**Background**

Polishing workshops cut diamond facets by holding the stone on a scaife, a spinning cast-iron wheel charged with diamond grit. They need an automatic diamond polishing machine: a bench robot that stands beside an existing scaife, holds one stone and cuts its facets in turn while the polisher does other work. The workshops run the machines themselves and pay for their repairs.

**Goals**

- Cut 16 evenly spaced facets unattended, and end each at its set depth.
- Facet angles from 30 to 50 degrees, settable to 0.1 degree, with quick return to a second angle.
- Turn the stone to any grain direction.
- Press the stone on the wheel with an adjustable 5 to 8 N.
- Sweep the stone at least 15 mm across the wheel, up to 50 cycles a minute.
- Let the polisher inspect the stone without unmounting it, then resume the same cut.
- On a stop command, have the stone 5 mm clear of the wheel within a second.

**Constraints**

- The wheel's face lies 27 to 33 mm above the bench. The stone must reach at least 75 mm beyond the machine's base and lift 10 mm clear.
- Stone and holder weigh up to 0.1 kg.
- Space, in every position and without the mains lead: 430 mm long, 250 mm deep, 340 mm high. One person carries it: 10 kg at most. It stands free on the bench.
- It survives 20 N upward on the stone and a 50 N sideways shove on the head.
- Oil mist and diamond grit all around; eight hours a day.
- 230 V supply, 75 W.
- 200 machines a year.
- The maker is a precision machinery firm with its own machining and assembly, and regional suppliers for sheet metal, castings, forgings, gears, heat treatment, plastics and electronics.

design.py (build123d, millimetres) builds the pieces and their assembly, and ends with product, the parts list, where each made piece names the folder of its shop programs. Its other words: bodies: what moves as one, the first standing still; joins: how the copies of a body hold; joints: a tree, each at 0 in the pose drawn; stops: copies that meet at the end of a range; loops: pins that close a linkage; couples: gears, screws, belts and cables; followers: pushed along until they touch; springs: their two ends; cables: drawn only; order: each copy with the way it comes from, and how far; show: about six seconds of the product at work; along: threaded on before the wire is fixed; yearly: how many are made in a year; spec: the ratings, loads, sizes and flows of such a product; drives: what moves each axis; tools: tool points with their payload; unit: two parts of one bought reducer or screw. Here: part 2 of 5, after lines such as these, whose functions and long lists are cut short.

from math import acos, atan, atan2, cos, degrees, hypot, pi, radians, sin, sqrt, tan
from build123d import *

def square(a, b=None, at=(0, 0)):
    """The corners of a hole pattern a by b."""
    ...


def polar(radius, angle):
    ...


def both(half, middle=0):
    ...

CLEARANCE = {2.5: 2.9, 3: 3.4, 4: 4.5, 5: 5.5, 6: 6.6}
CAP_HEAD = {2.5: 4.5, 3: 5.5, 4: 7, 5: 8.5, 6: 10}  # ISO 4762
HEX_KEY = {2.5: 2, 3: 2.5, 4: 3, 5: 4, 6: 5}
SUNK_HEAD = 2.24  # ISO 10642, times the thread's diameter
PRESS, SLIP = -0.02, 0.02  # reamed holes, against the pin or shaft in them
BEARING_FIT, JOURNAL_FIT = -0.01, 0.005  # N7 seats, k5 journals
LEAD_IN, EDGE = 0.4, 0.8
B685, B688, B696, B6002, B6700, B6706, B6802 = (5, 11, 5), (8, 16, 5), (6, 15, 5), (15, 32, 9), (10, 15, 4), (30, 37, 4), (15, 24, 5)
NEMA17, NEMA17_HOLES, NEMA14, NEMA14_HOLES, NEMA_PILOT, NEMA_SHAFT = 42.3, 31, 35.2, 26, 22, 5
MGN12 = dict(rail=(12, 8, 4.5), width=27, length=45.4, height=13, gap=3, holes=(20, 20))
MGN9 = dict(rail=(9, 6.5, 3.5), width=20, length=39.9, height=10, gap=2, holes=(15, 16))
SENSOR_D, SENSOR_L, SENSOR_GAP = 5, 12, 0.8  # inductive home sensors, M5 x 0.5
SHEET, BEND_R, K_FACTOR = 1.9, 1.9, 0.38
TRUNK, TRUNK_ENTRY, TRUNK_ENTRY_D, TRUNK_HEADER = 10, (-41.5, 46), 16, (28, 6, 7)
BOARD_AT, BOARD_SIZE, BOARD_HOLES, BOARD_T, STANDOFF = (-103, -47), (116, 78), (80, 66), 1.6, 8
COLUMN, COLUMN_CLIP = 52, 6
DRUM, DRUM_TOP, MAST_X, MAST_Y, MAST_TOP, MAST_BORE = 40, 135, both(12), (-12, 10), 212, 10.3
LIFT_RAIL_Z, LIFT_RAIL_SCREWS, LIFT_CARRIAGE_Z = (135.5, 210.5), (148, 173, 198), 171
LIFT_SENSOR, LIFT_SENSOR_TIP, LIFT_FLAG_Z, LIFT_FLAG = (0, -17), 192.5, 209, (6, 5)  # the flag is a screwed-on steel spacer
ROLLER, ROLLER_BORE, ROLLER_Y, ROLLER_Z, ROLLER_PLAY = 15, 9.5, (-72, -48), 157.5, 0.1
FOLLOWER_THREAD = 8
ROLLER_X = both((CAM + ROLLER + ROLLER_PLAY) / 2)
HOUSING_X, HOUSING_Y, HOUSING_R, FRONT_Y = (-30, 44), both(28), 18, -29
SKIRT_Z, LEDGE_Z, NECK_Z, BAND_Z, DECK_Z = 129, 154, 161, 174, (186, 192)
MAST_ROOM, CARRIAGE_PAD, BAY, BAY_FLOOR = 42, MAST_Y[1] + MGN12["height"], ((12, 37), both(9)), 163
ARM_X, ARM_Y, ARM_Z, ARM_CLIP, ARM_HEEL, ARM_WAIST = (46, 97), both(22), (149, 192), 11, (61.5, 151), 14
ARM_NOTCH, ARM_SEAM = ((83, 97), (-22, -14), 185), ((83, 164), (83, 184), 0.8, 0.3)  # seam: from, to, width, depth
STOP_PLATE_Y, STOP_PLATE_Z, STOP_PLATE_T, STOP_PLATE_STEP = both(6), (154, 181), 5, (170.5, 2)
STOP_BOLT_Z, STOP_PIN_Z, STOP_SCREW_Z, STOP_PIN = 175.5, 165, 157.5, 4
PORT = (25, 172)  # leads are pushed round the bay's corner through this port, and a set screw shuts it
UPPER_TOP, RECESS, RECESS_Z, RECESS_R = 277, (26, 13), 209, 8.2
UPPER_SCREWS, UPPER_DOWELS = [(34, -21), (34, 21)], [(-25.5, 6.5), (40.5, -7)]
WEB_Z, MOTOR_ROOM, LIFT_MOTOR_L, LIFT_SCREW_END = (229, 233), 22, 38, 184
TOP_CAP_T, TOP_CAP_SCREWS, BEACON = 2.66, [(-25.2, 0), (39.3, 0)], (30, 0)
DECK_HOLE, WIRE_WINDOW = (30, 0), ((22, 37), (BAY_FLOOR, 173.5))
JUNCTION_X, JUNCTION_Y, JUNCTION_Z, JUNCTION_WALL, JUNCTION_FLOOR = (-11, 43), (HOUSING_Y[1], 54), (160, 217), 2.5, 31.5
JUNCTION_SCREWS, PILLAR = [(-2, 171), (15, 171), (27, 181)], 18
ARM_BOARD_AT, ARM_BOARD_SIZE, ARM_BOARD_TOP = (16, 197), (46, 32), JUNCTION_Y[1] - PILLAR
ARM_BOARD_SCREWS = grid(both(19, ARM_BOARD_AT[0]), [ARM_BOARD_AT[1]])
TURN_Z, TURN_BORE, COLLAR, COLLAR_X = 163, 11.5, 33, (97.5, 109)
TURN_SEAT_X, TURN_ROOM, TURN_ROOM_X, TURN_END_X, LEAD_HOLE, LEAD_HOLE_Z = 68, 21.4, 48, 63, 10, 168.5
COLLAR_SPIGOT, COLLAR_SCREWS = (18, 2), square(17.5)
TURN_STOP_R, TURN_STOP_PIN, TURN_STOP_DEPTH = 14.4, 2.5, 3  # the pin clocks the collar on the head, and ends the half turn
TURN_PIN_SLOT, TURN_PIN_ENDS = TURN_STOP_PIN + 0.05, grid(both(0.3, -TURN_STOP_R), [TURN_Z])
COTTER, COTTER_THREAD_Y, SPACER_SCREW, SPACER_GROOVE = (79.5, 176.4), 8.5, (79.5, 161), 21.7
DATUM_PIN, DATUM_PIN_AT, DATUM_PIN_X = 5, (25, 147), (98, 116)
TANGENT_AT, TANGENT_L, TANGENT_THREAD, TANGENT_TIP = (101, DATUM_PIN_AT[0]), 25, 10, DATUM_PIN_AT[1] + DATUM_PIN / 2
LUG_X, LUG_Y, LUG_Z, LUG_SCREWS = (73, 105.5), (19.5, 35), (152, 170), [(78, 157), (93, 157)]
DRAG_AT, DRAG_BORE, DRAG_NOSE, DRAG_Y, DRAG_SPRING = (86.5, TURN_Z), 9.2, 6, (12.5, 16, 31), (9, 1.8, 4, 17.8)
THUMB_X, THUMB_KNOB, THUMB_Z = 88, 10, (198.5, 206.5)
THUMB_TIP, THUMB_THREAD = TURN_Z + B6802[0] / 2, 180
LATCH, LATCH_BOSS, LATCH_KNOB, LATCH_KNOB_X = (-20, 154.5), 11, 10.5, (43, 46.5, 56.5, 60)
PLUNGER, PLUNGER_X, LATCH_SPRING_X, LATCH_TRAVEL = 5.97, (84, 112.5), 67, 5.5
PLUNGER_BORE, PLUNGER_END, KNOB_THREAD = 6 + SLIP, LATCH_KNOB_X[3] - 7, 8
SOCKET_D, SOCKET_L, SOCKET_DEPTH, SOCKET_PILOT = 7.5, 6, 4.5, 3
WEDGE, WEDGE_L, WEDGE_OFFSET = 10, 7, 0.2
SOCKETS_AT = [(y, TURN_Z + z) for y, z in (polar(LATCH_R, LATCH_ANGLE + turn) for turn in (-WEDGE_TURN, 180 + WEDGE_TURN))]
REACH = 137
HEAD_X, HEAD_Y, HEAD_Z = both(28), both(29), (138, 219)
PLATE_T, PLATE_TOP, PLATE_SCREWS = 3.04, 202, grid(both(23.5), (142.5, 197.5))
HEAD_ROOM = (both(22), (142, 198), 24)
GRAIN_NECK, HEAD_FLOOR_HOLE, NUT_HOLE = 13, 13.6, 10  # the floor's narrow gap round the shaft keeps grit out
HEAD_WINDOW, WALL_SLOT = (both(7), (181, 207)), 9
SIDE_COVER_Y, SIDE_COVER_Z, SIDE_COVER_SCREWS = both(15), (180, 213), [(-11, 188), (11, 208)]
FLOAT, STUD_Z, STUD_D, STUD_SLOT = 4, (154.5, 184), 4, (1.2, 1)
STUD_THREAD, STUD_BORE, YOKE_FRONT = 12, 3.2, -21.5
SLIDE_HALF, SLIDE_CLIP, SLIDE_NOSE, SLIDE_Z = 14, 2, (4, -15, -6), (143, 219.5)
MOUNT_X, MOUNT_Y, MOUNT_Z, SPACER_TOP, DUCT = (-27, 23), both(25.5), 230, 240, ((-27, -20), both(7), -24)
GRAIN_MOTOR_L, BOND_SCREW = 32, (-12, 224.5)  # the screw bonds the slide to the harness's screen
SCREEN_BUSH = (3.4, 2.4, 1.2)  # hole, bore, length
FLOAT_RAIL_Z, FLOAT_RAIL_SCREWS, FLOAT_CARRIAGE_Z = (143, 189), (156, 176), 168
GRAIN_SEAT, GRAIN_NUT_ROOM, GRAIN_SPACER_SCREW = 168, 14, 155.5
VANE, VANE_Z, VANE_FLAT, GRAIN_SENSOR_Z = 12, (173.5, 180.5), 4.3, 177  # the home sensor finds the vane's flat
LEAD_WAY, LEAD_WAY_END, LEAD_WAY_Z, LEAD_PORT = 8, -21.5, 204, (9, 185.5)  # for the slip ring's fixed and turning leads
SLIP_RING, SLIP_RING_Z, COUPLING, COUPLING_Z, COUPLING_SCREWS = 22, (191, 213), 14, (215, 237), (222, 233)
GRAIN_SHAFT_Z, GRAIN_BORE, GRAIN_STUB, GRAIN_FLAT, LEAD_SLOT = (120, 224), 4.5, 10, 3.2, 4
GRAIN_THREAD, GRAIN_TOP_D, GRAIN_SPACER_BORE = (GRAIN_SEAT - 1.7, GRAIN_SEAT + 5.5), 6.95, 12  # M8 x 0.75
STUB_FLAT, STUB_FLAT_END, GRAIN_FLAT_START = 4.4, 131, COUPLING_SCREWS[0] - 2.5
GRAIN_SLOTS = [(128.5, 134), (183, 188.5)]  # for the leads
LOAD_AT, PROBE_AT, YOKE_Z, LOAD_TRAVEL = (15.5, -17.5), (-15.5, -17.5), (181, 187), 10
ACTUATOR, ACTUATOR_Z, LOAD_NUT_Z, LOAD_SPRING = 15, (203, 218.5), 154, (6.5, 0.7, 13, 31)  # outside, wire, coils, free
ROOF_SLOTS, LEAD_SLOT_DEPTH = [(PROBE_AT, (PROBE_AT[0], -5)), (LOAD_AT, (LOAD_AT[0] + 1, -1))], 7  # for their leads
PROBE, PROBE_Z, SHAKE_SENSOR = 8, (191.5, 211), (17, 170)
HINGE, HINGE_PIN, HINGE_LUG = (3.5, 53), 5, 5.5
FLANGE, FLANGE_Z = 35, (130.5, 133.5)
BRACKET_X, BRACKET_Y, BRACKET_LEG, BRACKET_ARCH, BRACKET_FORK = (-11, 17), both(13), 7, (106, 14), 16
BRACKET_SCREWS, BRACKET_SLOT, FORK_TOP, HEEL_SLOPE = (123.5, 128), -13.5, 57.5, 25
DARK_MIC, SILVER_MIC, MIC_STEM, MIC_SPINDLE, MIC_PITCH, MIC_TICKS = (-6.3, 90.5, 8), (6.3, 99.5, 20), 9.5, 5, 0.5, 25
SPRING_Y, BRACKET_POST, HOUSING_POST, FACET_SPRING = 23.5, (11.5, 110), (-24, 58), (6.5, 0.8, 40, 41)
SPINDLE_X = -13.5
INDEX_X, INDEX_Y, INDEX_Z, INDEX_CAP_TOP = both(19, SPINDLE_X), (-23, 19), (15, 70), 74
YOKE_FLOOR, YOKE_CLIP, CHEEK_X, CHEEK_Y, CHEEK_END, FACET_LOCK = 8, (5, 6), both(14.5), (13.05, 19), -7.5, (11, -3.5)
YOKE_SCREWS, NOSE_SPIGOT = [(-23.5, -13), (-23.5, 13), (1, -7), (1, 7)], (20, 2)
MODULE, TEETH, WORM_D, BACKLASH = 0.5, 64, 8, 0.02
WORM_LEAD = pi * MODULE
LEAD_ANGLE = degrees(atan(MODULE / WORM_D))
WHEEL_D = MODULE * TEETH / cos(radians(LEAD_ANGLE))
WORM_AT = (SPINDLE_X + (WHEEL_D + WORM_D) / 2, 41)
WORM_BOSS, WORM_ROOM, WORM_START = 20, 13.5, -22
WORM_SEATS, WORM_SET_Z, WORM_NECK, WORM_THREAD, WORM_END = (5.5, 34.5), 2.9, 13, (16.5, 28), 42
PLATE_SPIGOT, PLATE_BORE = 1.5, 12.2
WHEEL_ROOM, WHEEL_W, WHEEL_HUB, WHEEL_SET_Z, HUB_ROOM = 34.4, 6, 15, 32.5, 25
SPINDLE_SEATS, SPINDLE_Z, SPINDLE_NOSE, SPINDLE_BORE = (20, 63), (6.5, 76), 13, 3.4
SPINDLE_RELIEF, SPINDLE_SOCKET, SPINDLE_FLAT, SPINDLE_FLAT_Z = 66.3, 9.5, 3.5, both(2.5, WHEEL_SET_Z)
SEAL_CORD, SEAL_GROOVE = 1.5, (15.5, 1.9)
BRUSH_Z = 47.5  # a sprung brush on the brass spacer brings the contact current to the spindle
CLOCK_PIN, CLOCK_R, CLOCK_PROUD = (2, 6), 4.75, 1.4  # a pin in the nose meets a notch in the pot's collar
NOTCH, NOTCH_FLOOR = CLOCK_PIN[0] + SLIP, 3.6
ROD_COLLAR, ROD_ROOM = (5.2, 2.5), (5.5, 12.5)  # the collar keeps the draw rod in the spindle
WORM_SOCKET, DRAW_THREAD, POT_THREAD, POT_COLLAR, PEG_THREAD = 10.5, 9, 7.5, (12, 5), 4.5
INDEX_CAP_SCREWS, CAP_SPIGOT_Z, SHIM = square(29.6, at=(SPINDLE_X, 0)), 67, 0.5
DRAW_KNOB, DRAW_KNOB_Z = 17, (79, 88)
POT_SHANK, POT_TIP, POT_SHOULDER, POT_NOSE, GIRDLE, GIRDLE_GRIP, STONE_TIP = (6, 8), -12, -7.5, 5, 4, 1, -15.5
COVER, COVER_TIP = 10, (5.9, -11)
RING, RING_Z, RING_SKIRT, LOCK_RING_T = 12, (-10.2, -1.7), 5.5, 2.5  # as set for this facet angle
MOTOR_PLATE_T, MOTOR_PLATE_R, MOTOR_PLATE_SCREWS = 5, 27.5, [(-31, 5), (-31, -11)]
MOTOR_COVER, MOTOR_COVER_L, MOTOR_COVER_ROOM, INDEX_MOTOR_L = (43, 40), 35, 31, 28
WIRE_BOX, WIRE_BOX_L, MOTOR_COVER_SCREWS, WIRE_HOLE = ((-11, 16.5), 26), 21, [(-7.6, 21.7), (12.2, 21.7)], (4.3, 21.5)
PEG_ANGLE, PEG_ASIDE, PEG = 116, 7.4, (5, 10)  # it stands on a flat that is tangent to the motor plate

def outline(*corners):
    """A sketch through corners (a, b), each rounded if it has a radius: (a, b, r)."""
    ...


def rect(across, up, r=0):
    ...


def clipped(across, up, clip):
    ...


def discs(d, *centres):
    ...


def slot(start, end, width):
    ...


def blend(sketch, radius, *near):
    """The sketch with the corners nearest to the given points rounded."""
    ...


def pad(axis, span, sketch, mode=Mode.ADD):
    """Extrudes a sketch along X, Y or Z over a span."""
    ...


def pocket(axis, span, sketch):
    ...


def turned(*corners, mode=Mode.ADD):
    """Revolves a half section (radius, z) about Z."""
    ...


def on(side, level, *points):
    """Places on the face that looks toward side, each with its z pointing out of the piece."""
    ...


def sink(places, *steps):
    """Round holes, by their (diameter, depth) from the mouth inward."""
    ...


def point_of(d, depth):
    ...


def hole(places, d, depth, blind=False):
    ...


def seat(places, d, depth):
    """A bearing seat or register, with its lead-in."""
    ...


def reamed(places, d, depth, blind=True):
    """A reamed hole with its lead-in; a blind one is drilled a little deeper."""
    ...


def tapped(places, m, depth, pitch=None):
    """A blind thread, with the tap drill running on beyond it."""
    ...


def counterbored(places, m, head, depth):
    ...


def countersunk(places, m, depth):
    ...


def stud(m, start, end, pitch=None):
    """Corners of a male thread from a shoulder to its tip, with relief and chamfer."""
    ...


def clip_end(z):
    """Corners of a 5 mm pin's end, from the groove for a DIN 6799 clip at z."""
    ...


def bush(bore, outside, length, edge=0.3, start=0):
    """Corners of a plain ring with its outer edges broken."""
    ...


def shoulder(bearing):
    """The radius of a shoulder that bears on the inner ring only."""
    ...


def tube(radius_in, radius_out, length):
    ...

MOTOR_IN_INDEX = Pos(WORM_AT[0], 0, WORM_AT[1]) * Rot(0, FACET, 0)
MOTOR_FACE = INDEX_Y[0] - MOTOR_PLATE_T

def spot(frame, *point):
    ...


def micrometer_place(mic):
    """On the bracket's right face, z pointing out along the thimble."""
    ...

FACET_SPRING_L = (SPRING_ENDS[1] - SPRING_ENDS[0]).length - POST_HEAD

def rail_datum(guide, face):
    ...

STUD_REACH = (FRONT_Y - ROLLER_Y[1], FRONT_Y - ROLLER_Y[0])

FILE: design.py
def make_follower_stud():
    r, (start, end) = B685[0] / 2, STUD_REACH
    with BuildPart() as part:
        turned((0, -FOLLOWER_THREAD), *stud(5, 0, -FOLLOWER_THREAD)[::-1], (4.5, 0), (4.5, start - 2), (shoulder(B685), start - 0.8), (shoulder(B685), start),
               (r, start), *clip_end(end))
        hole(on("+X", 4.5, (0, 8)), 3.2, 9)  # for a tommy bar
    return part.part


def make_roller():
    r, length = ROLLER / 2, ROLLER_Y[1] - ROLLER_Y[0]
    with BuildPart() as part:
        turned((ROLLER_BORE / 2, 0), (r - 0.4, 0), (r, 0.4), (r, length - 1.2), (r - 1.2, length), (ROLLER_BORE / 2, length))
        seat(on("-Z", 0, (0, 0)) + on("+Z", length, (0, 0)), B685[1] + BEARING_FIT, B685[2])
    return part.part


# ================================================================ arm
def housing_outline():
    (x0, x1), (y0, y1) = HOUSING_X, HOUSING_Y
    return outline((x0, y0, HOUSING_R), (x1, y0), (x1, y1), (x0, y1, HOUSING_R))


def band_outline(x1, right_clip):
    (x0, _), y0, y1, c = HOUSING_X, FRONT_Y, HOUSING_Y[1], COLUMN_CLIP + 2
    right = [(x1 - right_clip, y0), (x1, y0 + right_clip), (x1, y1 - right_clip), (x1 - right_clip, y1)] if right_clip else [(x1, y0), (x1, y1)]
    return outline((x0, y0 + c), (x0 + c, y0), *right, (x0 + c, y1), (x0, y1 - c))


LIFT_CARRIAGE_SCREWS = square(*MGN12["holes"], at=(0, LIFT_CARRIAGE_Z))


def make_arm_housing():
    neck, end, half, boss = HOUSING_X[1], ARM_X[1], ARM_Y[1], LATCH_BOSS / 2
    flank = [(neck - 1, half + 2), (neck, half + 2), (neck, half - ARM_CLIP, 4.2), (neck + ARM_CLIP, half), (end, half)]
    profile = blend(rect(ARM_Y, ARM_Z) + discs(LATCH_BOSS, LATCH) - rect((-half - 1, LATCH[0]), (ARM_Z[0] - 1, ARM_Z[0] + 2))
                    + discs(LATCH_BOSS, LATCH), 4.2, (-half, LATCH[1] + boss))
    room = discs(MAST_ROOM) + rect(both(MAST_ROOM / 2), (0, CARRIAGE_PAD), 7)
    with BuildPart() as part:
        # skirt, follower band and neck
        pad("Z", (SKIRT_Z, LEDGE_Z), clipped(both(COLUMN / 2), (FRONT_Y, HOUSING_Y[1]), COLUMN_CLIP - 1))
        pad("Z", (LEDGE_Z, NECK_Z), band_outline(COLUMN / 2, COLUMN_CLIP - 1) + clipped(both(COLUMN / 2), (FRONT_Y, HOUSING_Y[1]), COLUMN_CLIP - 1))
        pad("Z", (NECK_Z, BAND_Z), band_outline(neck, 0) + housing_outline() + clipped(both(COLUMN / 2), (FRONT_Y, HOUSING_Y[1]), COLUMN_CLIP - 1))
        pad("Z", (BAND_Z, DECK_Z[0]), housing_outline())
        # arm block, with the plunger's boss along its lower front edge
        plan = outline(*flank, *[(p[0], -p[1], *p[2:]) for p in flank[::-1]])
        pad("Z", (NECK_Z, DECK_Z[0]), plan)
        pad("Z", (DECK_Z[0], ARM_Z[1]), plan - rect((neck - 2, neck + 0.3), both(30)))
        pad("X", (ARM_HEEL[0], end), profile)
        pad("X", (ARM_X[0], ARM_HEEL[0]), rect(both(ARM_WAIST), (ARM_HEEL[1], NECK_Z)))
        pocket("Z", (ARM_NOTCH[2], ARM_Z[1]), rect((ARM_NOTCH[0][0], end + 5), (-half - 5, ARM_NOTCH[1][1]), 3.3))
        pocket("Y", (-half, ARM_SEAM[3] - half), slot(*ARM_SEAM[:3]))
        # room for the mast, and the cable bay with its window to the junction box
        pocket("Z", (SKIRT_Z, DECK_Z[0]), room)
        pocket("Z", (BAY_FLOOR, DECK_Z[0]), rect(*BAY, 4.2))
        pocket("Y", (0, HOUSING_Y[1]), rect(*WIRE_WINDOW, 3.3))
        hole(on("+Y", HOUSING_Y[1], *JUNCTION_SCREWS[:2]), 3, HOUSING_Y[1] - CARRIAGE_PAD + 1)
        tapped(on("+Y", HOUSING_Y[1], JUNCTION_SCREWS[2]), 3, 6)
        countersunk(on("+Y", HOUSING_Y[1], *LIFT_CARRIAGE_SCREWS), 3, HOUSING_Y[1] - CARRIAGE_PAD)
        tapped(on("+Z", DECK_Z[0], *UPPER_SCREWS), 4, 8.5)
        reamed(on("+Z", DECK_Z[0], *UPPER_DOWELS), 3 + PRESS, 5)
        tapped(on("-Y", FRONT_Y, *[(x, ROLLER_Z) for x in ROLLER_X]), 5, 9.4)
        sink(on("-Y", FRONT_Y, PORT), (4, 0), (4, 7), (3.3, 7), (3.3, BAY[1][0] - FRONT_Y + 1))
        for z, d in ((STOP_BOLT_Z, 5), (STOP_PIN_Z, STOP_PIN + SLIP), (STOP_SCREW_Z, 3)):
            hole(on("-X", HOUSING_X[0], (0, z)), d, 10)
        # turnover bore, its stop groove and the plunger's bore
        seat(on("+X", end, (0, TURN_Z)), B6802[1], end - TURN_SEAT_X)
        hole(on("+X", end, (0, TURN_Z)), TURN_ROOM, end - TURN_ROOM_X)
        hole(on("+X", TURN_ROOM_X, (0, LEAD_HOLE_Z)), LEAD_HOLE, TURN_ROOM_X - BAY[0][1] + 1)
        with BuildSketch(Plane.YZ.offset(end)):
            SlotArc(Edge.make_circle(TURN_STOP_R, Plane((0, TURN_Z)), 0.2, 183), TURN_STOP_PIN + 0.1)
        extrude(amount=-TURN_STOP_DEPTH, mode=Mode.SUBTRACT)
        stop, floor = end - PLUNGER_X[0] + LATCH_TRAVEL, end - LATCH_SPRING_X
        sink(on("+X", end, LATCH), (PLUNGER_BORE, 0), (PLUNGER_BORE, stop - 0.7), (5.8, stop - 0.7), (5.8, stop), (5.1, stop), (5.1, floor), (3.2, floor), (3.2, end - ARM_HEEL[0]))
        hole(on("+Z", ARM_Z[1], (THUMB_X, 0)), 4, ARM_Z[1] - TURN_Z - 10)
        # a screw passes through the spacer's groove and keys it; its thread lies behind the bore
        counterbored(on("-Y", -half, COTTER), 5, 6.5, half + COTTER_THREAD_Y)
        hole(on("+Y", half, COTTER), 5, half - COTTER_THREAD_Y)
        hole(on("-Y", -half - 1, SPACER_SCREW), 2.5, half - 9)
        hole(on("+Y", half, DRAG_AT), DRAG_BORE, half - 10)
        tapped(on("+Y", half, *LUG_SCREWS), 4, 8.1)
    return part.part


def make_deck():
    with BuildPart() as part:
        pad("Z", DECK_Z, housing_outline())
        pocket("Z", DECK_Z, rect(both(16.8), (MAST_Y[0] - 1, CARRIAGE_PAD + 0.5), 3.3) + slot((10, 0), DECK_HOLE, 11))
        hole(on("+Z", DECK_Z[1], *UPPER_SCREWS), CLEARANCE[4], 6)
        hole(on("+Z", DECK_Z[1], *UPPER_DOWELS), 3 + SLIP, 6)
        hole(on("+Z", DECK_Z[1], LIFT_SENSOR), SENSOR_D, 6)  # M5 x 0.5
    return part.part


def top_cap_outline(play=0):
    x0, x1, x2 = HOUSING_X[0] + 1.4 + play, RECESS[0] - 1.5 - play, HOUSING_X[1] - 1.4 - play
    y1, y2, r, big, hollow = HOUSING_Y[1] - 1.4 - play, RECESS[1] - 1.5 - play, 3.5 - play, HOUSING_R - 1.4 - play, RECESS_R + 1.5 + play
    half = [(x0, -y1, big), (x1, -y1, r), (x1, -y2, hollow), (x2, -y2, r)]
    return outline(*half, *[(x, -y, k) for x, y, k in half[::-1]])


def make_upper_housing():
    low, ledge = DECK_Z[1], UPPER_TOP - TOP_CAP_T
    with BuildPart() as part:
        pad("Z", (low, UPPER_TOP), housing_outline())
        for side in (1, -1):
            pocket("Z", (RECESS_Z, UPPER_TOP), rect((RECESS[0], 60), sorted((side * RECESS[1], side * 45)), RECESS_R))
        pocket("Z", (ledge, UPPER_TOP), top_cap_outline())
        pocket("Z", (WEB_Z[1], ledge), rect(both(MOTOR_ROOM), both(MOTOR_ROOM), 7) + rect((10, 36), BAY[1], 7))
        pocket("Z", (low, WEB_Z[0]), rect(both(MOTOR_ROOM), (-MOTOR_ROOM, CARRIAGE_PAD + 1), 7) + rect((10, 38), BAY[1], 7))
        pocket("Z", WEB_Z, rect((MOTOR_ROOM, 36), BAY[1], 6.9))
        seat(on("+Z", WEB_Z[1], (0, 0)), NEMA_PILOT + SLIP, WEB_Z[1] - WEB_Z[0])
        hole(on("+Z", WEB_Z[1], *square(NEMA17_HOLES)), CLEARANCE[3], WEB_Z[1] - WEB_Z[0])
        hole(on("-Z", low, *UPPER_SCREWS), CLEARANCE[4], RECESS_Z - low)
        reamed(on("-Z", low, *UPPER_DOWELS), 3 + SLIP, 6)
        tapped(on("+Z", ledge, *TOP_CAP_SCREWS), 2.5, 6.2)
    return part.part


def make_top_cap():
    with BuildPart() as part:
        pad("Z", (0, TOP_CAP_T), top_cap_outline(0.2))
        countersunk(on("+Z", TOP_CAP_T, *TOP_CAP_SCREWS), 2.5, TOP_CAP_T)
        hole(on("+Z", TOP_CAP_T, BEACON), 6, TOP_CAP_T)  # M6 x 0.5
    return part.part


def make_stop_plate():
    """Its pin reaches through the arm housing into the mast's slot, and ends the lift both ways."""
    with BuildPart() as part:
        pad("X", (-STOP_PLATE_T, 0), rect(STOP_PLATE_Y, STOP_PLATE_Z, 2))
        pocket("X", (-STOP_PLATE_T, -STOP_PLATE_STEP[1]), rect(both(8), (STOP_PLATE_STEP[0], STOP_PLATE_Z[1])))
        hole(on("-X", -STOP_PLATE_STEP[1], (0, STOP_BOLT_Z)), CLEARANCE[5], STOP_PLATE_STEP[1])
        hole(on("-X", -STOP_PLATE_T, (0, STOP_PIN_Z)), STOP_PIN + PRESS, STOP_PLATE_T)
        hole(on("-X", -STOP_PLATE_T, (0, STOP_SCREW_Z)), CLEARANCE[3], STOP_PLATE_T)
    return part.part


def make_junction_box():
    (x0, x1), (z0, z1) = ((a + JUNCTION_WALL, b - JUNCTION_WALL) for a, b in (JUNCTION_X, JUNCTION_Z))
    ledge, (low, high) = ARM_BOARD_TOP - BOARD_T, both(3.5, ARM_BOARD_AT[1])
    side = lambda wall, tip: [(wall, z0, 3.3), (wall, low, 3.3), (tip, low, 3), (tip, high, 3), (wall, high, 3.3), (wall, z1, 3.3)]
    with BuildPart() as part:
        pad("Y", JUNCTION_Y, rect(JUNCTION_X, JUNCTION_Z, 3.3 + JUNCTION_WALL))
        pocket("Y", (ledge, JUNCTION_Y[1]), rect((x0, x1), (z0, z1), 3.3))
        pocket("Y", (JUNCTION_FLOOR, ledge), outline(*side(x1, ARM_BOARD_SCREWS[1][0] - 3.5), *side(x0, ARM_BOARD_SCREWS[0][0] + 3.5)[::-1]))
        pocket("Y", (JUNCTION_Y[0], JUNCTION_FLOOR), rect(*WIRE_WINDOW, 3.3))
        countersunk(on("+Y", JUNCTION_FLOOR, *JUNCTION_SCREWS), 3, JUNCTION_FLOOR - JUNCTION_Y[0])
        hole(on("+Y", ledge, *ARM_BOARD_SCREWS), 3, ledge - JUNCTION_Y[0])
    return part.part


def make_junction_lid():
    with BuildPart() as part:
        pad("Z", (0, SHEET), rect(JUNCTION_X, JUNCTION_Z, 3.3 + JUNCTION_WALL) - discs(CLEARANCE[3], *ARM_BOARD_SCREWS) - discs(TRUNK_ENTRY_D, ARM_BOARD_AT))
    return part.part


def on_arm_board(x, z):
    return x - ARM_BOARD_AT[0], ARM_BOARD_AT[1] - z


def make_arm_board():
    with BuildPart() as part:
        pad("Z", (0, BOARD_T), rect(both(ARM_BOARD_SIZE[0] / 2), both(ARM_BOARD_SIZE[1] / 2)))
        hole(on("+Z", BOARD_T, *[on_arm_board(*screw) for screw in ARM_BOARD_SCREWS]), 3.2, BOARD_T)
    return part.part


def make_stop_lug():
    """It lies on the arm's back and against its end, holds the tangent screw, and shuts the drag spring in."""
    (x0, x1), (y0, y1), back, height = LUG_X, LUG_Y, ARM_Y[1], LUG_Z[1] - LUG_Z[0]
    with BuildPart() as part:
        pad("Z", LUG_Z, outline((x0, back), (ARM_X[1], back), (ARM_X[1], y0), (x1, y0), (x1, y1), (x0, y1)))
        hole(on("-Y", back, DRAG_AT), DRAG_BORE, DRAG_Y[2] - back)
        hole(on("+Y", y1, *LUG_SCREWS), CLEARANCE[4], y1 - back)
        sink(on("+Z", LUG_Z[1], TANGENT_AT), (5.2, 0), (5.2, height - TANGENT_THREAD), (5, height - TANGENT_THREAD), (5, height))  # M5 x 0.5
    return part.part


def make_drag_pad():
    nose, head, (neck, top) = DRAG_NOSE / 2, DRAG_SPRING[0] / 2, (y - B6802[0] / 2 for y in DRAG_Y[:2])
    with BuildPart() as part:
        turned((0, 0), (nose - 0.3, 0), (nose, 0.3), (nose, neck), (head, neck), (head, top), (0, top))
    return part.part


def make_drag_spring():
    return tube(DRAG_SPRING[0] / 2 - DRAG_SPRING[1], DRAG_SPRING[0] / 2, DRAG_Y[2] - DRAG_Y[1])


# ================================================================ turnover: z runs along the arm
def make_turnover_shaft():
    r, collar, (left, right), bore = B6802[0] / 2, COLLAR / 2, COLLAR_X, TURN_BORE / 2
    spigot, end = COLLAR_SPIGOT[0] / 2 - 0.01, COLLAR_X[1] + COLLAR_SPIGOT[1]
    with BuildPart() as part:
        turned((bore, TURN_END_X), *stud(15, TURN_SEAT_X + 1, TURN_END_X, 1)[::-1], (r, TURN_SEAT_X + 1), (r, ARM_X[1]),
               (shoulder(B6802), ARM_X[1]), (shoulder(B6802), left), (collar - 0.5, left), (collar, left + 0.5), (collar, right - 0.5),
               (collar - 0.5, right), (spigot, right), (spigot, end - LEAD_IN), (spigot - LEAD_IN, end), (bore + 1.5, end), (bore, end - 5))
        counterbored(on("-Z", left, *COLLAR_SCREWS), 3, 4.5, right - left)
        reamed(on("-Z", left, (0, -TURN_STOP_R)), TURN_STOP_PIN + PRESS, right - left, blind=False)
    return part.part


TURN_SPACER_X = (TURN_SEAT_X + B6802[2], ARM_X[1] - B6802[2])


def make_turnover_spacer():
    r, bore, (left, right), (a, b) = B6802[1] / 2 - 0.03, 9, TURN_SPACER_X, both(2.55, COTTER[0])
    with BuildPart() as part:
        turned((bore, left + 1.5), (bore + 1.5, left), (r - 0.3, left), (r, left + 0.3), (r, a), (SPACER_GROOVE / 2, a), (SPACER_GROOVE / 2, b), (r, b),
               (r, right - 0.3), (r - 0.3, right), (bore + 1.5, right), (bore, right - 1.5))
        hole(on("-X", -r, (0, THUMB_X)), 3.4, 5)
        hole(on("+Y", r, (0, DRAG_AT[0])), DRAG_NOSE + 0.5, 5)
    return part.part


def make_thumbscrew():
    r, (low, top), tip = THUMB_KNOB / 2, THUMB_Z, THUMB_TIP
    with BuildPart() as part:
        turned((0, tip), (1.2, tip), (1.5, tip + 0.3), (1.5, THUMB_THREAD), (2, THUMB_THREAD + 0.5), *stud(4, low, tip)[2::-1],
               (r - 2, low), (r, low + 2), (r, top - 2), (r - 2, top), (0, top))
    return part.part


def wedge_radius(x):
    return PLUNGER / 2 - (x - PLUNGER_X[1] + WEDGE_L) * tan(radians(WEDGE))


def make_plunger():
    r, (heel, tip), end = PLUNGER / 2, PLUNGER_X, PLUNGER_END
    with BuildPart() as part:
        turned((0, end), (1.15, end), (1.5, end + 0.35), (1.5, heel), (2.85, heel), (2.85, heel + 0.8), (r, heel + 1), (r, tip - WEDGE_L),
               (wedge_radius(tip), tip, 0.5), (0, tip))  # M3 for the knob
    return part.part


def make_latch_knob():
    r, (end, left, right, face) = LATCH_KNOB / 2, LATCH_KNOB_X
    with BuildPart() as part:
        turned((0, end), (r - 1.4, end), (r - 1, end + 0.4), (r - 1, left), (r - 0.5, left), (r, left + 0.5), (r, right - 0.5),
               (r - 0.5, right), (r - 1, right), (r - 1, face), (0, face))
        tapped(on("+Z", face, (0, 0)), 3, KNOB_THREAD)
    return part.part


LATCH_SPRING = (4.7, 0.5, 12, 23)  # outside, wire, coils, free length


def make_latch_spring():
    return tube(LATCH_SPRING[0] / 2 - LATCH_SPRING[1], LATCH_SPRING[0] / 2, PLUNGER_X[0] - LATCH_SPRING_X)


def make_latch_socket():
    """A hardened bush, flush with the head's wall; the plunger rides on that wall until it drops in."""
    face = REACH + HEAD_X[0]
    mouth, foot = (2 * (wedge_radius(face + depth) + WEDGE_OFFSET) for depth in (0, SOCKET_DEPTH))
    with BuildPart() as part:
        turned(*bush(0, SOCKET_D, SOCKET_L))
        sink(on("+Z", SOCKET_L, (0, 0)), (mouth, 0), (foot, SOCKET_DEPTH), (SOCKET_PILOT, SOCKET_DEPTH), (SOCKET_PILOT, SOCKET_DEPTH + 0.2),
             point_of(SOCKET_PILOT, SOCKET_DEPTH + 0.2))
    return part.part


# ================================================================ head
def slide_outline():
    (nose, front, cheek), half = SLIDE_NOSE, SLIDE_HALF
    side = [(nose, front), (half, cheek), (half, half - SLIDE_CLIP), (half - SLIDE_CLIP, half)]
    return outline(*side, *[(-x, y) for x, y in side[::-1]])


FLOAT_CARRIAGE_SCREWS = square(*MGN9["holes"], at=(0, FLOAT_CARRIAGE_Z))
PLATE_BACK = HEAD_Y[0] + PLATE_T


def make_head_housing():
    (x0, x1), (y0, y1), (z0, z1), (across, up, back) = HEAD_X, HEAD_Y, HEAD_Z, HEAD_ROOM
    nose, front, cheek = SLIDE_NOSE
    opening = outline((-nose - 2.5, front - 0.6, 3.3), (nose + 0.3, front - 0.6, 3.3), (19, cheek + 3.7, 3.3), (19, back, 3.3),
                      (across[0], back, 3.3), (across[0], 4, 1), (DUCT[2] - 2.5, 4, 3.3), (DUCT[2] - 2.5, -4, 3.3), (across[0], -4, 1), (across[0], -9, 3.3), (-13, -9.5, 2))
    with BuildPart() as part:
        pad("Z", HEAD_Z, rect(HEAD_X, HEAD_Y))
        pocket("Y", (y0, PLATE_BACK), rect(HEAD_X, (z0, PLATE_TOP)))
        pocket("Y", (y0, back), rect(across, up, 7))
        pocket("Z", (up[1] - 7, z1), opening & rect((across[0], 30), both(30)))
        pocket("Z", (up[1] + 4, z1), opening)
        hole(on("-Z", z0, (0, 0)), HEAD_FLOOR_HOLE, 5)
        hole(on("-Z", z0, LOAD_AT), NUT_HOLE, 9)  # for the spring nut's socket
        tapped(on("-Y", PLATE_BACK, *PLATE_SCREWS), 3, 6)
        countersunk(on("+Y", y1, *FLOAT_CARRIAGE_SCREWS), 3, y1 - back)
        hole(on("+Y", y1, SHAKE_SENSOR), 3, y1 - back + 1)
        # the load actuator and the probe hang in the roof
        sink(on("+Z", z1, LOAD_AT), (ACTUATOR + 0.1, 0), (ACTUATOR + 0.1, z1 - ACTUATOR_Z[0]), (9, z1 - ACTUATOR_Z[0]), (9, z1 - up[1] + 5))
        hole(on("+Z", z1, PROBE_AT), PROBE, z1 - up[1] + 5)  # M8 x 1
        pocket("Z", (z1 - LEAD_SLOT_DEPTH, z1), Sketch() + [slot(*ends, LEAD_SLOT) for ends in ROOF_SLOTS])
        hole(on("+X", x1, (LOAD_AT[1], ACTUATOR_Z[0] + 8)), 3, x1 - LOAD_AT[0] - 5)
        # left wall: turnover register, pins, sockets and the wiring window
        seat(on("-X", x0, (0, TURN_Z)), COLLAR_SPIGOT[0], across[0] - x0)
        pocket("X", (x0, across[0]), rect(*HEAD_WINDOW, 3.3) + slot((0, TURN_Z), (0, HEAD_WINDOW[1][0] + 5), WALL_SLOT))
        hole(on("-X", x0, *[(y, TURN_Z + z) for y, z in COLLAR_SCREWS]), 3, across[0] - x0)
        hole(on("-X", x0, *SOCKETS_AT), SOCKET_D + PRESS, across[0] - x0)
        pocket("X", (x0, across[0]), slot(*TURN_PIN_ENDS, TURN_PIN_SLOT))
        reamed(on("-X", x0, DATUM_PIN_AT), DATUM_PIN + PRESS, DATUM_PIN_X[1] - COLLAR_X[1] + 0.5)
        hole(on("-X", x0, *SIDE_COVER_SCREWS), 3, across[0] - x0)
    return part.part


def make_front_plate():
    with BuildPart() as part:
        pad("Z", (0, PLATE_T), rect(HEAD_X, (HEAD_Z[0], PLATE_TOP - 0.2)) - discs(CLEARANCE[3], *PLATE_SCREWS))
        for z in STUD_Z:
            pocket("Z", (0, PLATE_T), slot((0, z + 0.2), (0, z + FLOAT - 0.2), STUD_D + 0.4))
    return part.part


def make_side_cover():
    with BuildPart() as part:
        pad("Z", (0, PLATE_T), rect(SIDE_COVER_Y, SIDE_COVER_Z, 2))
        countersunk(on("-Z", 0, *SIDE_COVER_SCREWS), 3, PLATE_T)
    return part.part

def make_slide():
    low, half, front = SLIDE_Z[0], SLIDE_HALF, SLIDE_NOSE[1]
    with BuildPart() as part:
        pad("Z", SLIDE_Z, slide_outline())
        pad("Z", FLOAT_RAIL_Z, rail_datum(MGN9, half))
        pad("Z", (SLIDE_Z[1], MOUNT_Z), rect(MOUNT_X, MOUNT_Y))
        pad("Z", (MOUNT_Z, SPACER_TOP), blend(clipped(both(NEMA17 / 2), both(NEMA17 / 2), 4) + rect(*DUCT[:2]), 3.3, *[(-NEMA17 / 2, y) for y in DUCT[1]]))
        seat(on("-Z", low, (0, 0)), B688[1], GRAIN_SEAT - low)
        hole(on("-Z", low, (0, 0)), GRAIN_NUT_ROOM, SLIP_RING_Z[0] - low)
        seat(on("+Z", SPACER_TOP, (0, 0)), NEMA_PILOT + 0.05, SPACER_TOP - SLIP_RING_Z[0])
        counterbored(on("-Z", SLIDE_Z[1], *square(NEMA17_HOLES)), 3, 4, SPACER_TOP - SLIDE_Z[1])
        pocket("Z", (LEAD_WAY_Z, SPACER_TOP), slot((0, 0), (LEAD_WAY_END, 0), LEAD_WAY))
        tapped(on("-X", MOUNT_X[0], BOND_SCREW), 3, 5.5)
        hole(on("-X", MOUNT_X[0], (0, BOND_SCREW[1])), SCREEN_BUSH[0], DUCT[2] - MOUNT_X[0])  # its lead
        hole(on("+Y", half, *[(0, z) for z in FLOAT_RAIL_SCREWS]), 3, half - 5)
        hole(on("-Y", front, *[(0, z) for z in STUD_Z]), 3, -front - 5)
        hole(on("+X", half, (0, GRAIN_SPACER_SCREW)), 3, half - 5)
        hole(on("-Y", front, (0, GRAIN_SENSOR_Z)), SENSOR_D, -front - 5)  # M5 x 0.5
        hole(on("+X", half, (0, LEAD_PORT[1])), LEAD_PORT[0], half - 4)
        hole(on("+X", half, (0, SLIP_RING_Z[0] + 8)), 3, half - 9)
        hole(on("+Y", MOUNT_Y[1], (0, COUPLING_SCREWS[0])), 3.4, MOUNT_Y[1] - 9)  # key for the coupling
    return part.part


def make_stop_stud():
    """A shoulder screw that rides in a slot of the front plate."""
    r, neck = STUD_D / 2, YOKE_FRONT - HEAD_Y[0] + 0.3
    with BuildPart() as part:
        turned((0, -STUD_THREAD), *stud(3, 0, -STUD_THREAD)[::-1], (r, 0), (r, neck), (2.75, neck), (2.75, neck + 2.1), (2.35, neck + 2.5), (0, neck + 2.5))
        pocket("Z", (neck + 2.5 - STUD_SLOT[1], neck + 2.5), rect(both(3), both(STUD_SLOT[0] / 2)))
    return part.part


def make_stud_collar():
    with BuildPart() as part:
        turned(*bush(STUD_BORE, 7, SLIDE_NOSE[1] - YOKE_FRONT))
    return part.part


def make_spring_yoke():
    """The counter-spring lifts its right end; the probe reads its left end."""
    nose, front, cheek = SLIDE_NOSE
    wing, back = 20.5, -12.5
    flank = nose + (SLIDE_HALF - nose) * (back - front) / (cheek - front)
    with BuildPart() as part:
        pad("Z", YOKE_Z, outline((-wing, YOKE_FRONT, 2), (wing, YOKE_FRONT, 2), (wing, back, 2), (flank + 0.6, back), (nose + 0.6, front, 3.3),
                                 (-nose - 0.6, front, 3.3), (-flank - 0.6, back), (-wing, back, 2)))
        pocket("Z", YOKE_Z, slot(LOAD_AT, (LOAD_AT[0], back), 3.5))
        hole(on("-Y", YOKE_FRONT, (0, STUD_Z[1])), STUD_BORE, front - YOKE_FRONT + 1)
    return part.part


def make_counter_spring():
    return tube(LOAD_SPRING[0] / 2 - LOAD_SPRING[1], LOAD_SPRING[0] / 2, YOKE_Z[0] - LOAD_NUT_Z - 0.5)


def make_grain_shaft():
    r, (low, top), bore, stub, neck = (B688[0] + JOURNAL_FIT) / 2, GRAIN_SHAFT_Z, GRAIN_BORE / 2, GRAIN_STUB / 2 - 0.01, GRAIN_TOP_D / 2
    with BuildPart() as part:
        turned((bore, low), (stub - LEAD_IN, low), (stub, low + LEAD_IN), (stub, FLANGE_Z[1]), (GRAIN_NECK / 2, FLANGE_Z[1]), (GRAIN_NECK / 2, SLIDE_Z[0] - 1),
               (shoulder(B688), SLIDE_Z[0] - 1), (shoulder(B688), SLIDE_Z[0]), (r, SLIDE_Z[0]), (r, GRAIN_THREAD[0]), *stud(8, *GRAIN_THREAD, 0.75),
               (neck, top - LEAD_IN), (neck - LEAD_IN, top), (bore, top))
        for side, (start, end) in zip(((-7, 0), (0, 7)), GRAIN_SLOTS):
            pocket("X", side, slot((0, start), (0, end), LEAD_SLOT))
        pocket("Y", (STUB_FLAT, 7), rect(both(7), (low, STUB_FLAT_END)))
        pocket("Y", (GRAIN_FLAT, 7), rect(both(7), (GRAIN_FLAT_START, top)))
    return part.part


def make_grain_spacer():
    r, length = B688[1] / 2 - 0.03, GRAIN_SEAT - SLIDE_Z[0] - 2 * B688[2]
    a, b = both(1.7, GRAIN_SPACER_SCREW - SLIDE_Z[0] - B688[2])
    with BuildPart() as part:
        turned((GRAIN_SPACER_BORE / 2, 0), (r - 0.3, 0), (r, 0.3), (r, a), (r - 0.8, a), (r - 0.8, b), (r, b), (r, length - 0.3), (r - 0.3, length),
               (GRAIN_SPACER_BORE / 2, length))
    return part.part


def make_home_vane():
    with BuildPart() as part:
        pad("Z", VANE_Z, discs(VANE) - discs(GRAIN_TOP_D + 0.05))
        pocket("Z", VANE_Z, rect(both(VANE), (VANE_FLAT, VANE)))
    return part.part


# ================================================================ bracket and index unit
def make_bracket():
    (x0, x1), (hx, hz), (arch, arch_r) = BRACKET_X, HINGE, BRACKET_ARCH
    heel = (hx + polar(HINGE_LUG, HEEL_SLOPE - 90)[0], hz + polar(HINGE_LUG, HEEL_SLOPE - 90)[1])
    leg = outline((x0, FLANGE_Z[0]), (x0, arch), (BRACKET_LEG, arch, arch_r), (BRACKET_LEG, hz), heel,
                  (x1, heel[1] + (x1 - heel[0]) * tan(radians(HEEL_SLOPE))), (x1, FLANGE_Z[0]))
    with BuildPart() as part:
        pad("Y", BRACKET_Y, blend(leg + discs(2 * HINGE_LUG, HINGE), 3.3, (BRACKET_LEG, hz + HINGE_LUG)))
        flange = (discs(FLANGE) & rect((-FLANGE, x1), both(FLANGE))) + rect(BRACKET_X, BRACKET_Y)
        pad("Z", FLANGE_Z, blend(flange, 6.6, *[(x1 - 5, y) for y in BRACKET_Y]))
        pocket("Z", (hz - HINGE_LUG, FORK_TOP), rect((hx - 10, x1 + 1), both(BRACKET_FORK / 2)))
        reamed(on("+Z", FLANGE_Z[1], (0, 0)), GRAIN_STUB, FLANGE_Z[1] - GRAIN_SHAFT_Z[0] + 1)
        pocket("Z", (FLANGE_Z[0] - LEAD_SLOT_DEPTH, FLANGE_Z[1]), slot((BRACKET_SLOT, 0), (0, 0), LEAD_SLOT))
        hole(on("+Y", BRACKET_Y[1], *[(0, z) for z in BRACKET_SCREWS]), 3, BRACKET_Y[1] - 3)
        tapped(on("+Y", BRACKET_Y[1], BRACKET_POST), 3, 6)
        hole(on("-Y", BRACKET_Y[0], HINGE), HINGE_PIN + 0.03, 2 * BRACKET_Y[1])
        for mic in (DARK_MIC, SILVER_MIC):
            hole([micrometer_place(mic) * Pos(0, 0, 3)], MIC_STEM + 0.03, 19)
    return part.part


def make_hinge_yoke():
    (x0, x1), (c0, c1), top = INDEX_X, CHEEK_X, INDEX_Z[0]
    with BuildPart() as part:
        pad("Y", both(CHEEK_Y[1]), outline((x0, top), (x0, YOKE_FLOOR + YOKE_CLIP[1]), (x0 + YOKE_CLIP[0], YOKE_FLOOR), (x1, YOKE_FLOOR), (x1, top)))
        cheek = outline((c0, YOKE_FLOOR), (c0, CHEEK_END + 3.5), (c0 + 3.5, CHEEK_END), (c1, CHEEK_END), (c1, top), (c0, top))
        pad("Y", CHEEK_Y, cheek)
        pad("Y", (-CHEEK_Y[1], -CHEEK_Y[0]), cheek)
        seat(on("+Z", top, (SPINDLE_X, 0)), NOSE_SPIGOT[0], NOSE_SPIGOT[1] + 0.3)
        hole(on("+Z", top, (SPINDLE_X, 0)), SPINDLE_NOSE + 0.5, top - YOKE_FLOOR)
        countersunk(on("-Z", YOKE_FLOOR, *YOKE_SCREWS), 3, top - YOKE_FLOOR)
        hole(on("-Y", -CHEEK_Y[1], (0, 0)), HINGE_PIN + PRESS, 2 * CHEEK_Y[1])
        hole(on("-Y", -CHEEK_Y[1], FACET_LOCK), 4, CHEEK_Y[1] - CHEEK_Y[0])
    return part.part


def make_tilt_pin():
    r, length = HINGE_PIN / 2, 2 * CHEEK_Y[1]
    with BuildPart() as part:
        turned(*[(x, -z) for x, z in clip_end(length)][::-1], (r, -1.1), (r - 0.3, -1.1), (r - 0.3, 0), (3.75, 0), (3.75, 1.1), (3.35, 1.5), (0, 1.5))
    return part.part


PLATE_POINTS = [(p.X, p.Z) for p in (spot(MOTOR_IN_INDEX, x, 0, z) for x, z in MOTOR_PLATE_SCREWS)]
WHEEL_Z = both(WHEEL_W / 2, WORM_AT[1])


def make_index_housing():
    (y0, y1), (z0, z1), axis = INDEX_Y, INDEX_Z, (SPINDLE_X, 0)
    roots = [(INDEX_X[1], WORM_AT[1] + side * WORM_BOSS / 2) for side in (1, -1)]
    with BuildPart() as part:
        pad("Y", INDEX_Y, blend(rect(INDEX_X, INDEX_Z) + discs(WORM_BOSS, WORM_AT), 6.5, *roots))
        pad("Z", (z0 - NOSE_SPIGOT[1], z0), discs(NOSE_SPIGOT[0] - 0.04, axis))
        seat(on("+Z", z1, axis), WHEEL_ROOM, z1 - WHEEL_Z[0] + 1.5)
        hole(on("+Z", z1, axis), HUB_ROOM, z1 - SPINDLE_SEATS[0] - B688[2] - 1)
        seat(on("+Z", SPINDLE_SEATS[0] + B688[2] + 1, axis), B688[1], B688[2] + 1)
        hole(on("+Z", z1, axis), SPINDLE_NOSE + 1, z1 - z0 + NOSE_SPIGOT[1])
        hole(on("-Z", z0 - NOSE_SPIGOT[1], axis), *SEAL_GROOVE)
        # the worm's bore: its front seat also centres the motor plate
        hole(on("-Y", y0, WORM_AT), WORM_ROOM, y1 - y0)
        seat(on("-Y", y0, WORM_AT), B6700[1], WORM_START + WORM_SEATS[0] + B6700[2] - y0)
        seat(on("+Y", y1, WORM_AT), B696[1], y1 - WORM_START - WORM_SEATS[1])
        hole(on("+X", WORM_AT[0] + WORM_BOSS / 2, (WORM_START + WORM_SET_Z, WORM_AT[1])), 4, 5)  # plugged way to the worm's set screw
        tapped(on("+Z", z1, *INDEX_CAP_SCREWS), 3, 7)
        tapped(on("-Z", z0, *YOKE_SCREWS), 3, 6)
        hole(on("-Y", y0, *PLATE_POINTS), 3, 11)
        hole(on("+Y", y1, HOUSING_POST), 3, 8)
        hole(on("+Y", y1, (SPINDLE_X, WHEEL_SET_Z), (SPINDLE_X, BRUSH_Z)), SENSOR_D, y1 - 7)  # M5 x 0.5
    return part.part


def make_index_cap():
    axis, foot = (SPINDLE_X, 0), SPINDLE_SEATS[1] - 0.5
    with BuildPart() as part:
        pad("Z", (INDEX_Z[1], INDEX_CAP_TOP), rect(INDEX_X, INDEX_Y))
        pad("Z", (CAP_SPIGOT_Z, INDEX_Z[1]), discs(WHEEL_ROOM - 0.04, axis))
        pad("Z", (foot, CAP_SPIGOT_Z), discs(22, axis))
        seat(on("-Z", foot, axis), B688[1] + BEARING_FIT, B688[2] + SHIM + 0.5)
        hole(on("+Z", INDEX_CAP_TOP, axis), 13.5, INDEX_CAP_TOP - foot)
        countersunk(on("+Z", INDEX_CAP_TOP, *INDEX_CAP_SCREWS), 3, INDEX_CAP_TOP - INDEX_Z[1])
    return part.part


def make_spindle():
    r, (nose, top), bore = B688[0] / 2, SPINDLE_Z, SPINDLE_BORE / 2
    with BuildPart() as part:
        turned((bore, nose), (SPINDLE_NOSE / 2 - 0.4, nose), (SPINDLE_NOSE / 2, nose + 0.4), (SPINDLE_NOSE / 2, SPINDLE_SEATS[0] - 1.5),
               (shoulder(B688), SPINDLE_SEATS[0] - 1.5), (shoulder(B688), SPINDLE_SEATS[0]), (r, SPINDLE_SEATS[0]), (r, SPINDLE_RELIEF),
               *stud(8, SPINDLE_RELIEF, top, 0.75), (bore, top))
        seat(on("-Z", nose, (0, 0)), POT_SHANK[0], SPINDLE_SOCKET)
        hole(on("-Z", nose, (0, 0)), *ROD_ROOM)
        reamed(on("-Z", nose, (CLOCK_R, 0)), CLOCK_PIN[0] + PRESS, CLOCK_PIN[1] - CLOCK_PROUD + 0.4)
        pocket("Y", (SPINDLE_FLAT, r + 1), rect(both(r), SPINDLE_FLAT_Z))
    return part.part


def make_spindle_spacer():
    with BuildPart() as part:
        turned(*bush(B688[0] + 0.1, 2 * shoulder(B688), SPINDLE_SEATS[1] - WHEEL_Z[1], 0.2))
    return part.part


def make_wheel_blank(rim=WHEEL_D / 2 + MODULE):
    foot, hub, bore = SPINDLE_SEATS[0] + B688[2], WHEEL_HUB / 2, (B688[0] + SLIP) / 2
    with BuildPart() as part:
        turned((bore, foot), (shoulder(B688), foot), (shoulder(B688), foot + 1.5), (hub, foot + 1.5), (hub, WHEEL_Z[0]),
               (rim, WHEEL_Z[0]), (rim, WHEEL_Z[1]), (bore, WHEEL_Z[1]))
        hole(on("+Y", hub, (0, WHEEL_SET_Z)), 3, hub - 2)
    return part.part


def wheel_teeth():
    """The outline of the wheel's involute teeth, one of them on the x axis."""
    pitch, pressure = WHEEL_D / 2, atan(tan(radians(20)) / cos(radians(LEAD_ANGLE)))
    base, root, tip = pitch * cos(pressure), pitch - 1.25 * MODULE, pitch + MODULE
    involute = lambda angle: tan(angle) - angle
    half = lambda r: degrees(pi / 2 / TEETH - BACKLASH / 2 / pitch + involute(pressure) - involute(acos(base / r)))
    with BuildSketch() as sketch:
        with BuildLine():
            for k in range(TEETH):
                middle = 360 * k / TEETH
                rise, fall = ([polar(r, middle + side * half(r)) for r in (root, pitch, tip)] for side in (-1, 1))
                ThreePointArc(*rise)
                Line(rise[2], fall[2])
                ThreePointArc(*fall[::-1])
                Line(fall[0], polar(root, middle + 360 / TEETH - half(root)))
        make_face()
    return sketch.face()


def make_worm_wheel():
    twist = degrees(WHEEL_W * tan(radians(LEAD_ANGLE)) / (WHEEL_D / 2))
    start = Pos(0, 0, WHEEL_Z[0]) * Rot(0, 0, -twist / 2) * wheel_teeth()
    with BuildPart() as part:
        add(Solid.extrude_linear_with_rotation(start, (0, 0, WHEEL_Z[0]), (0, 0, WHEEL_W), twist))
        hole(on("+Z", WHEEL_Z[1] + 1, (0, 0)), WHEEL_HUB + 2, WHEEL_W + 2)
        add(make_wheel_blank(WHEEL_HUB / 2 + 2))
    return part.part


WORM_ROOT, WORM_TIP = WORM_D / 2 - 1.25 * MODULE, WORM_D / 2 + MODULE
WORM_GAP = WORM_LEAD / 2 - 2.5 * MODULE * tan(radians(20)) + 0.02  # the groove's width at its root
WORM_PHASE = -WORM_START - 4.5 * WORM_LEAD  # where the groove first crosses the x axis


def make_worm_blank():
    hub, front, tail, neck, (start, end) = shoulder(B6700), B6700[0] / 2, B696[0] / 2, WORM_ROOT - 0.1, WORM_THREAD
    step, relief = WORM_SEATS[1] - 0.5, WORM_SEATS[1] + B696[2] - 1.1
    with BuildPart() as part:
        turned((0, 0), (hub - 0.3, 0), (hub, 0.3), (hub, WORM_SEATS[0]), (front, WORM_SEATS[0]), (front, WORM_NECK), (neck, WORM_NECK), (neck, start),
               (WORM_TIP, start), (WORM_TIP, end), (neck, end), (neck, step), (tail, step), (tail, relief), *stud(6, relief, WORM_END, 0.5), (0, WORM_END))
        reamed(on("-Z", 0, (0, 0)), NEMA_SHAFT + SLIP, WORM_SOCKET)
        hole(on("+X", hub, (0, WORM_SET_Z)), 3, hub - 1)
    return part.part


def make_worm():
    flare = (WORM_TIP + 0.1 - WORM_ROOT) * tan(radians(20))
    groove = Plane.XZ * outline((WORM_ROOT, -WORM_GAP / 2), (WORM_TIP + 0.1, -WORM_GAP / 2 - flare),
                                (WORM_TIP + 0.1, WORM_GAP / 2 + flare), (WORM_ROOT, WORM_GAP / 2))
    turn = Solid.sweep(groove.face(), Wire([Edge.make_helix(WORM_LEAD, WORM_LEAD, WORM_D / 2)]), is_frenet=True)
    with BuildPart() as part:
        add(make_worm_blank())
        for k in range(9):
            add(Pos(0, 0, WORM_PHASE + k * WORM_LEAD) * turn, mode=Mode.SUBTRACT, clean=False)
    return part.part


def make_motor_plate():
    """Carries the index motor. Its spigot centres it in the worm's bore."""
    w, h = MOTOR_COVER[0] / 2, MOTOR_COVER[1] / 2
    lug = MOTOR_PLATE_SCREWS[0][0] - 4.5
    shape = discs(2 * MOTOR_PLATE_R) & rect((-MOTOR_PLATE_R, w), (0, MOTOR_PLATE_R))
    shape += outline((w, 0), (w, 3 - h), (w - 3, -h), (-w - 4, -h), (lug, -h + 6, 4), (lug, 9, 4), (-w, 13), (0, 0))
    with BuildPart() as part:
        shape += outline((0, 0), (WIRE_BOX[0][1], 0), (WIRE_BOX[0][1], WIRE_BOX[1]), (*on_peg_flat(PEG_ASIDE + 4), 2), on_peg_flat(0))
        pad("Y", (MOTOR_FACE, INDEX_Y[0]), blend(shape, 4.2, (-w - 3, 12.5), (WIRE_BOX[0][1], WIRE_BOX[1] - 4)))
        pad("Y", (INDEX_Y[0], INDEX_Y[0] + PLATE_SPIGOT), discs(B6700[1] - 0.04))
        seat(on("-Y", MOTOR_FACE, (0, 0)), NEMA_PILOT + SLIP, 2.5)
        hole(on("-Y", MOTOR_FACE, (0, 0)), PLATE_BORE, MOTOR_PLATE_T + PLATE_SPIGOT)
        countersunk(on("+Y", INDEX_Y[0], *square(NEMA14_HOLES)), 3, MOTOR_PLATE_T)
        countersunk(on("+Y", INDEX_Y[0], *MOTOR_COVER_SCREWS), 2.5, MOTOR_PLATE_T)
        hole(on("-Y", MOTOR_FACE, *MOTOR_PLATE_SCREWS), CLEARANCE[3], MOTOR_PLATE_T)
        hole(on("-Y", MOTOR_FACE, WIRE_HOLE), 5.5, MOTOR_PLATE_T)
        tapped([PEG_SEAT], 3, 5.3)
    return part.part


def on_peg_flat(aside):
    return tuple(a + b for a, b in zip(polar(MOTOR_PLATE_R, PEG_ANGLE), polar(aside, PEG_ANGLE - 90)))


PEG_ROOT = on_peg_flat(PEG_ASIDE)
PEG_SEAT = Pos(PEG_ROOT[0], MOTOR_FACE + MOTOR_PLATE_T / 2, PEG_ROOT[1]) * Rot(0, 90 - PEG_ANGLE, 0)


def make_motor_cover():
    w, h, room = MOTOR_COVER[0] / 2, MOTOR_COVER[1] / 2, NEMA14 / 2 + 0.4
    with BuildPart() as part:
        pad("Y", (-MOTOR_COVER_L, 0), clipped(both(w), both(h), 3))
        chamfer(part.edges().group_by(Axis.Y)[0], EDGE)
        (left, right), top = WIRE_BOX
        box = outline((3 - w, h - 1), (w - 2, h - 1), (right, h + w - 3 - right, 3.3), (right, top), (left, top), (left, h, 3.3), (3 - w, h))
        pad("Y", (-WIRE_BOX_L, 0), box)
        pocket("Y", (-MOTOR_COVER_ROOM, 0), rect(both(room), both(room), 3.3))
        pocket("Y", (3 - WIRE_BOX_L, 0), rect(both(5, WIRE_HOLE[0]), (10, WIRE_BOX[1] - 1.5), 3.3))
        tapped(on("+Y", 0, *MOTOR_COVER_SCREWS), 2.5, 6)
    return part.part


def make_tilt_peg():
    """The finger peg by which the index unit is eased off the micrometer."""
    r = PEG[0] / 2
    with BuildPart() as part:
        turned((0, -PEG_THREAD), *stud(3, 0, -PEG_THREAD)[::-1], (r, 0), (r, PEG[1], 1.5), (0, PEG[1]))
    return part.part


def make_draw_knob():
    r, (low, top) = DRAW_KNOB / 2, DRAW_KNOB_Z
    with BuildPart() as part:
        turned((0, SPINDLE_Z[1]), (5, SPINDLE_Z[1]), (5, low), (r - 0.5, low), (r, low + 0.5), (r, top - 0.8), (r - 0.8, top), (0, top))
        tapped(on("-Z", SPINDLE_Z[1], (0, 0)), 3, DRAW_THREAD)
    return part.part


def make_rod_collar():
    with BuildPart() as part:
        pad("Z", (0, ROD_COLLAR[1]), discs(ROD_COLLAR[0]) - discs(3))  # M3
    return part.part


def make_pot():
    r, seat_z, top, collar, mouth = POT_SHANK[0] / 2 - 0.01, SPINDLE_Z[0], SPINDLE_Z[0] + POT_SHANK[1], POT_COLLAR[0] / 2, POT_NOSE / 2
    with BuildPart() as part:
        turned((0, POT_TIP), (mouth - 0.25, POT_TIP), (mouth, POT_TIP + 0.5), (mouth, POT_SHOULDER), *stud(8, POT_COLLAR[1], POT_SHOULDER, 0.75)[::-1],
               (collar, POT_COLLAR[1]), (collar, seat_z), (r, seat_z), (r, top - LEAD_IN), (r - LEAD_IN, top), (0, top))
        hole(on("-Z", POT_TIP, (0, 0)), GIRDLE, GIRDLE_GRIP)
        tapped(on("+Z", top, (0, 0)), 3, POT_THREAD)
        pocket("Z", (POT_COLLAR[1], seat_z), rect((NOTCH_FLOOR, collar), both(NOTCH / 2)))
    return part.part


def make_contact_ring():
    """It is screwed down over the ceramic cover until its edge meets the scaife when the facet is at full depth."""
    with BuildPart() as part:
        turned(*bush(8, RING, RING_Z[1] - RING_Z[0], 0.3, RING_Z[0]))  # M8 x 0.75
        hole(on("-Z", RING_Z[0], (0, 0)), COVER + 0.2, RING_SKIRT)
    return part.part


def make_lock_ring():
    with BuildPart() as part:
        turned((4, 0), (RING / 2, 0), *bush(8, RING, LOCK_RING_T)[3:])  # M8 x 0.75
    return part.part


def make_facet_spring():
    return tube(FACET_SPRING[0] / 2 - FACET_SPRING[1], FACET_SPRING[0] / 2, FACET_SPRING_L)


# ================================================================ bought parts
def hexagon(across):
    return outline(*[polar(across / sqrt(3), a) for a in range(0, 360, 60)])


def shank(m, length, top=0):
    return [(0, -length), (0.38 * m, -length), (m / 2, 0.12 * m - length), (m / 2, top)]


def make_cap_screw(m, length):
    r = CAP_HEAD[m] / 2
    with BuildPart() as part:
        turned(*shank(m, length), (r, 0), (r, 0.9 * m), (r - 0.09 * m, m), (0, m))
        pocket("Z", (0.45 * m, m), hexagon(HEX_KEY[m]))
    return part.part


def make_button_screw(m, length):
    r, top = 0.95 * m, 0.55 * m
    with BuildPart() as part:
        turned(*shank(m, length), (r, 0), (r, 0.15 * top), (0.91 * r, 0.4 * top), (0.45 * r, top), (0, top))
        pocket("Z", (0.3 * top, top), hexagon(0.64 * m))
    return part.part


def make_sunk_screw(m, length):
    with BuildPart() as part:
        turned(*shank(m, length, -0.62 * m), (SUNK_HEAD * m / 2, 0), (0, 0))
        pocket("Z", (-0.44 * m, 0), hexagon(0.64 * m))
    return part.part


def make_set_screw(m, length):
    with BuildPart() as part:
        turned(*shank(m, length), (0, 0))
        pocket("Z", (-0.39 * length, 0), hexagon(m / 2))
    return part.part


def make_rod(m, length):
    with BuildPart() as part:
        turned(*shank(m, length), (0, 0))
    return part.part


def make_dowel(d, length):
    with BuildPart() as part:
        turned(*bush(0, d, length, d / 10))
    return part.part
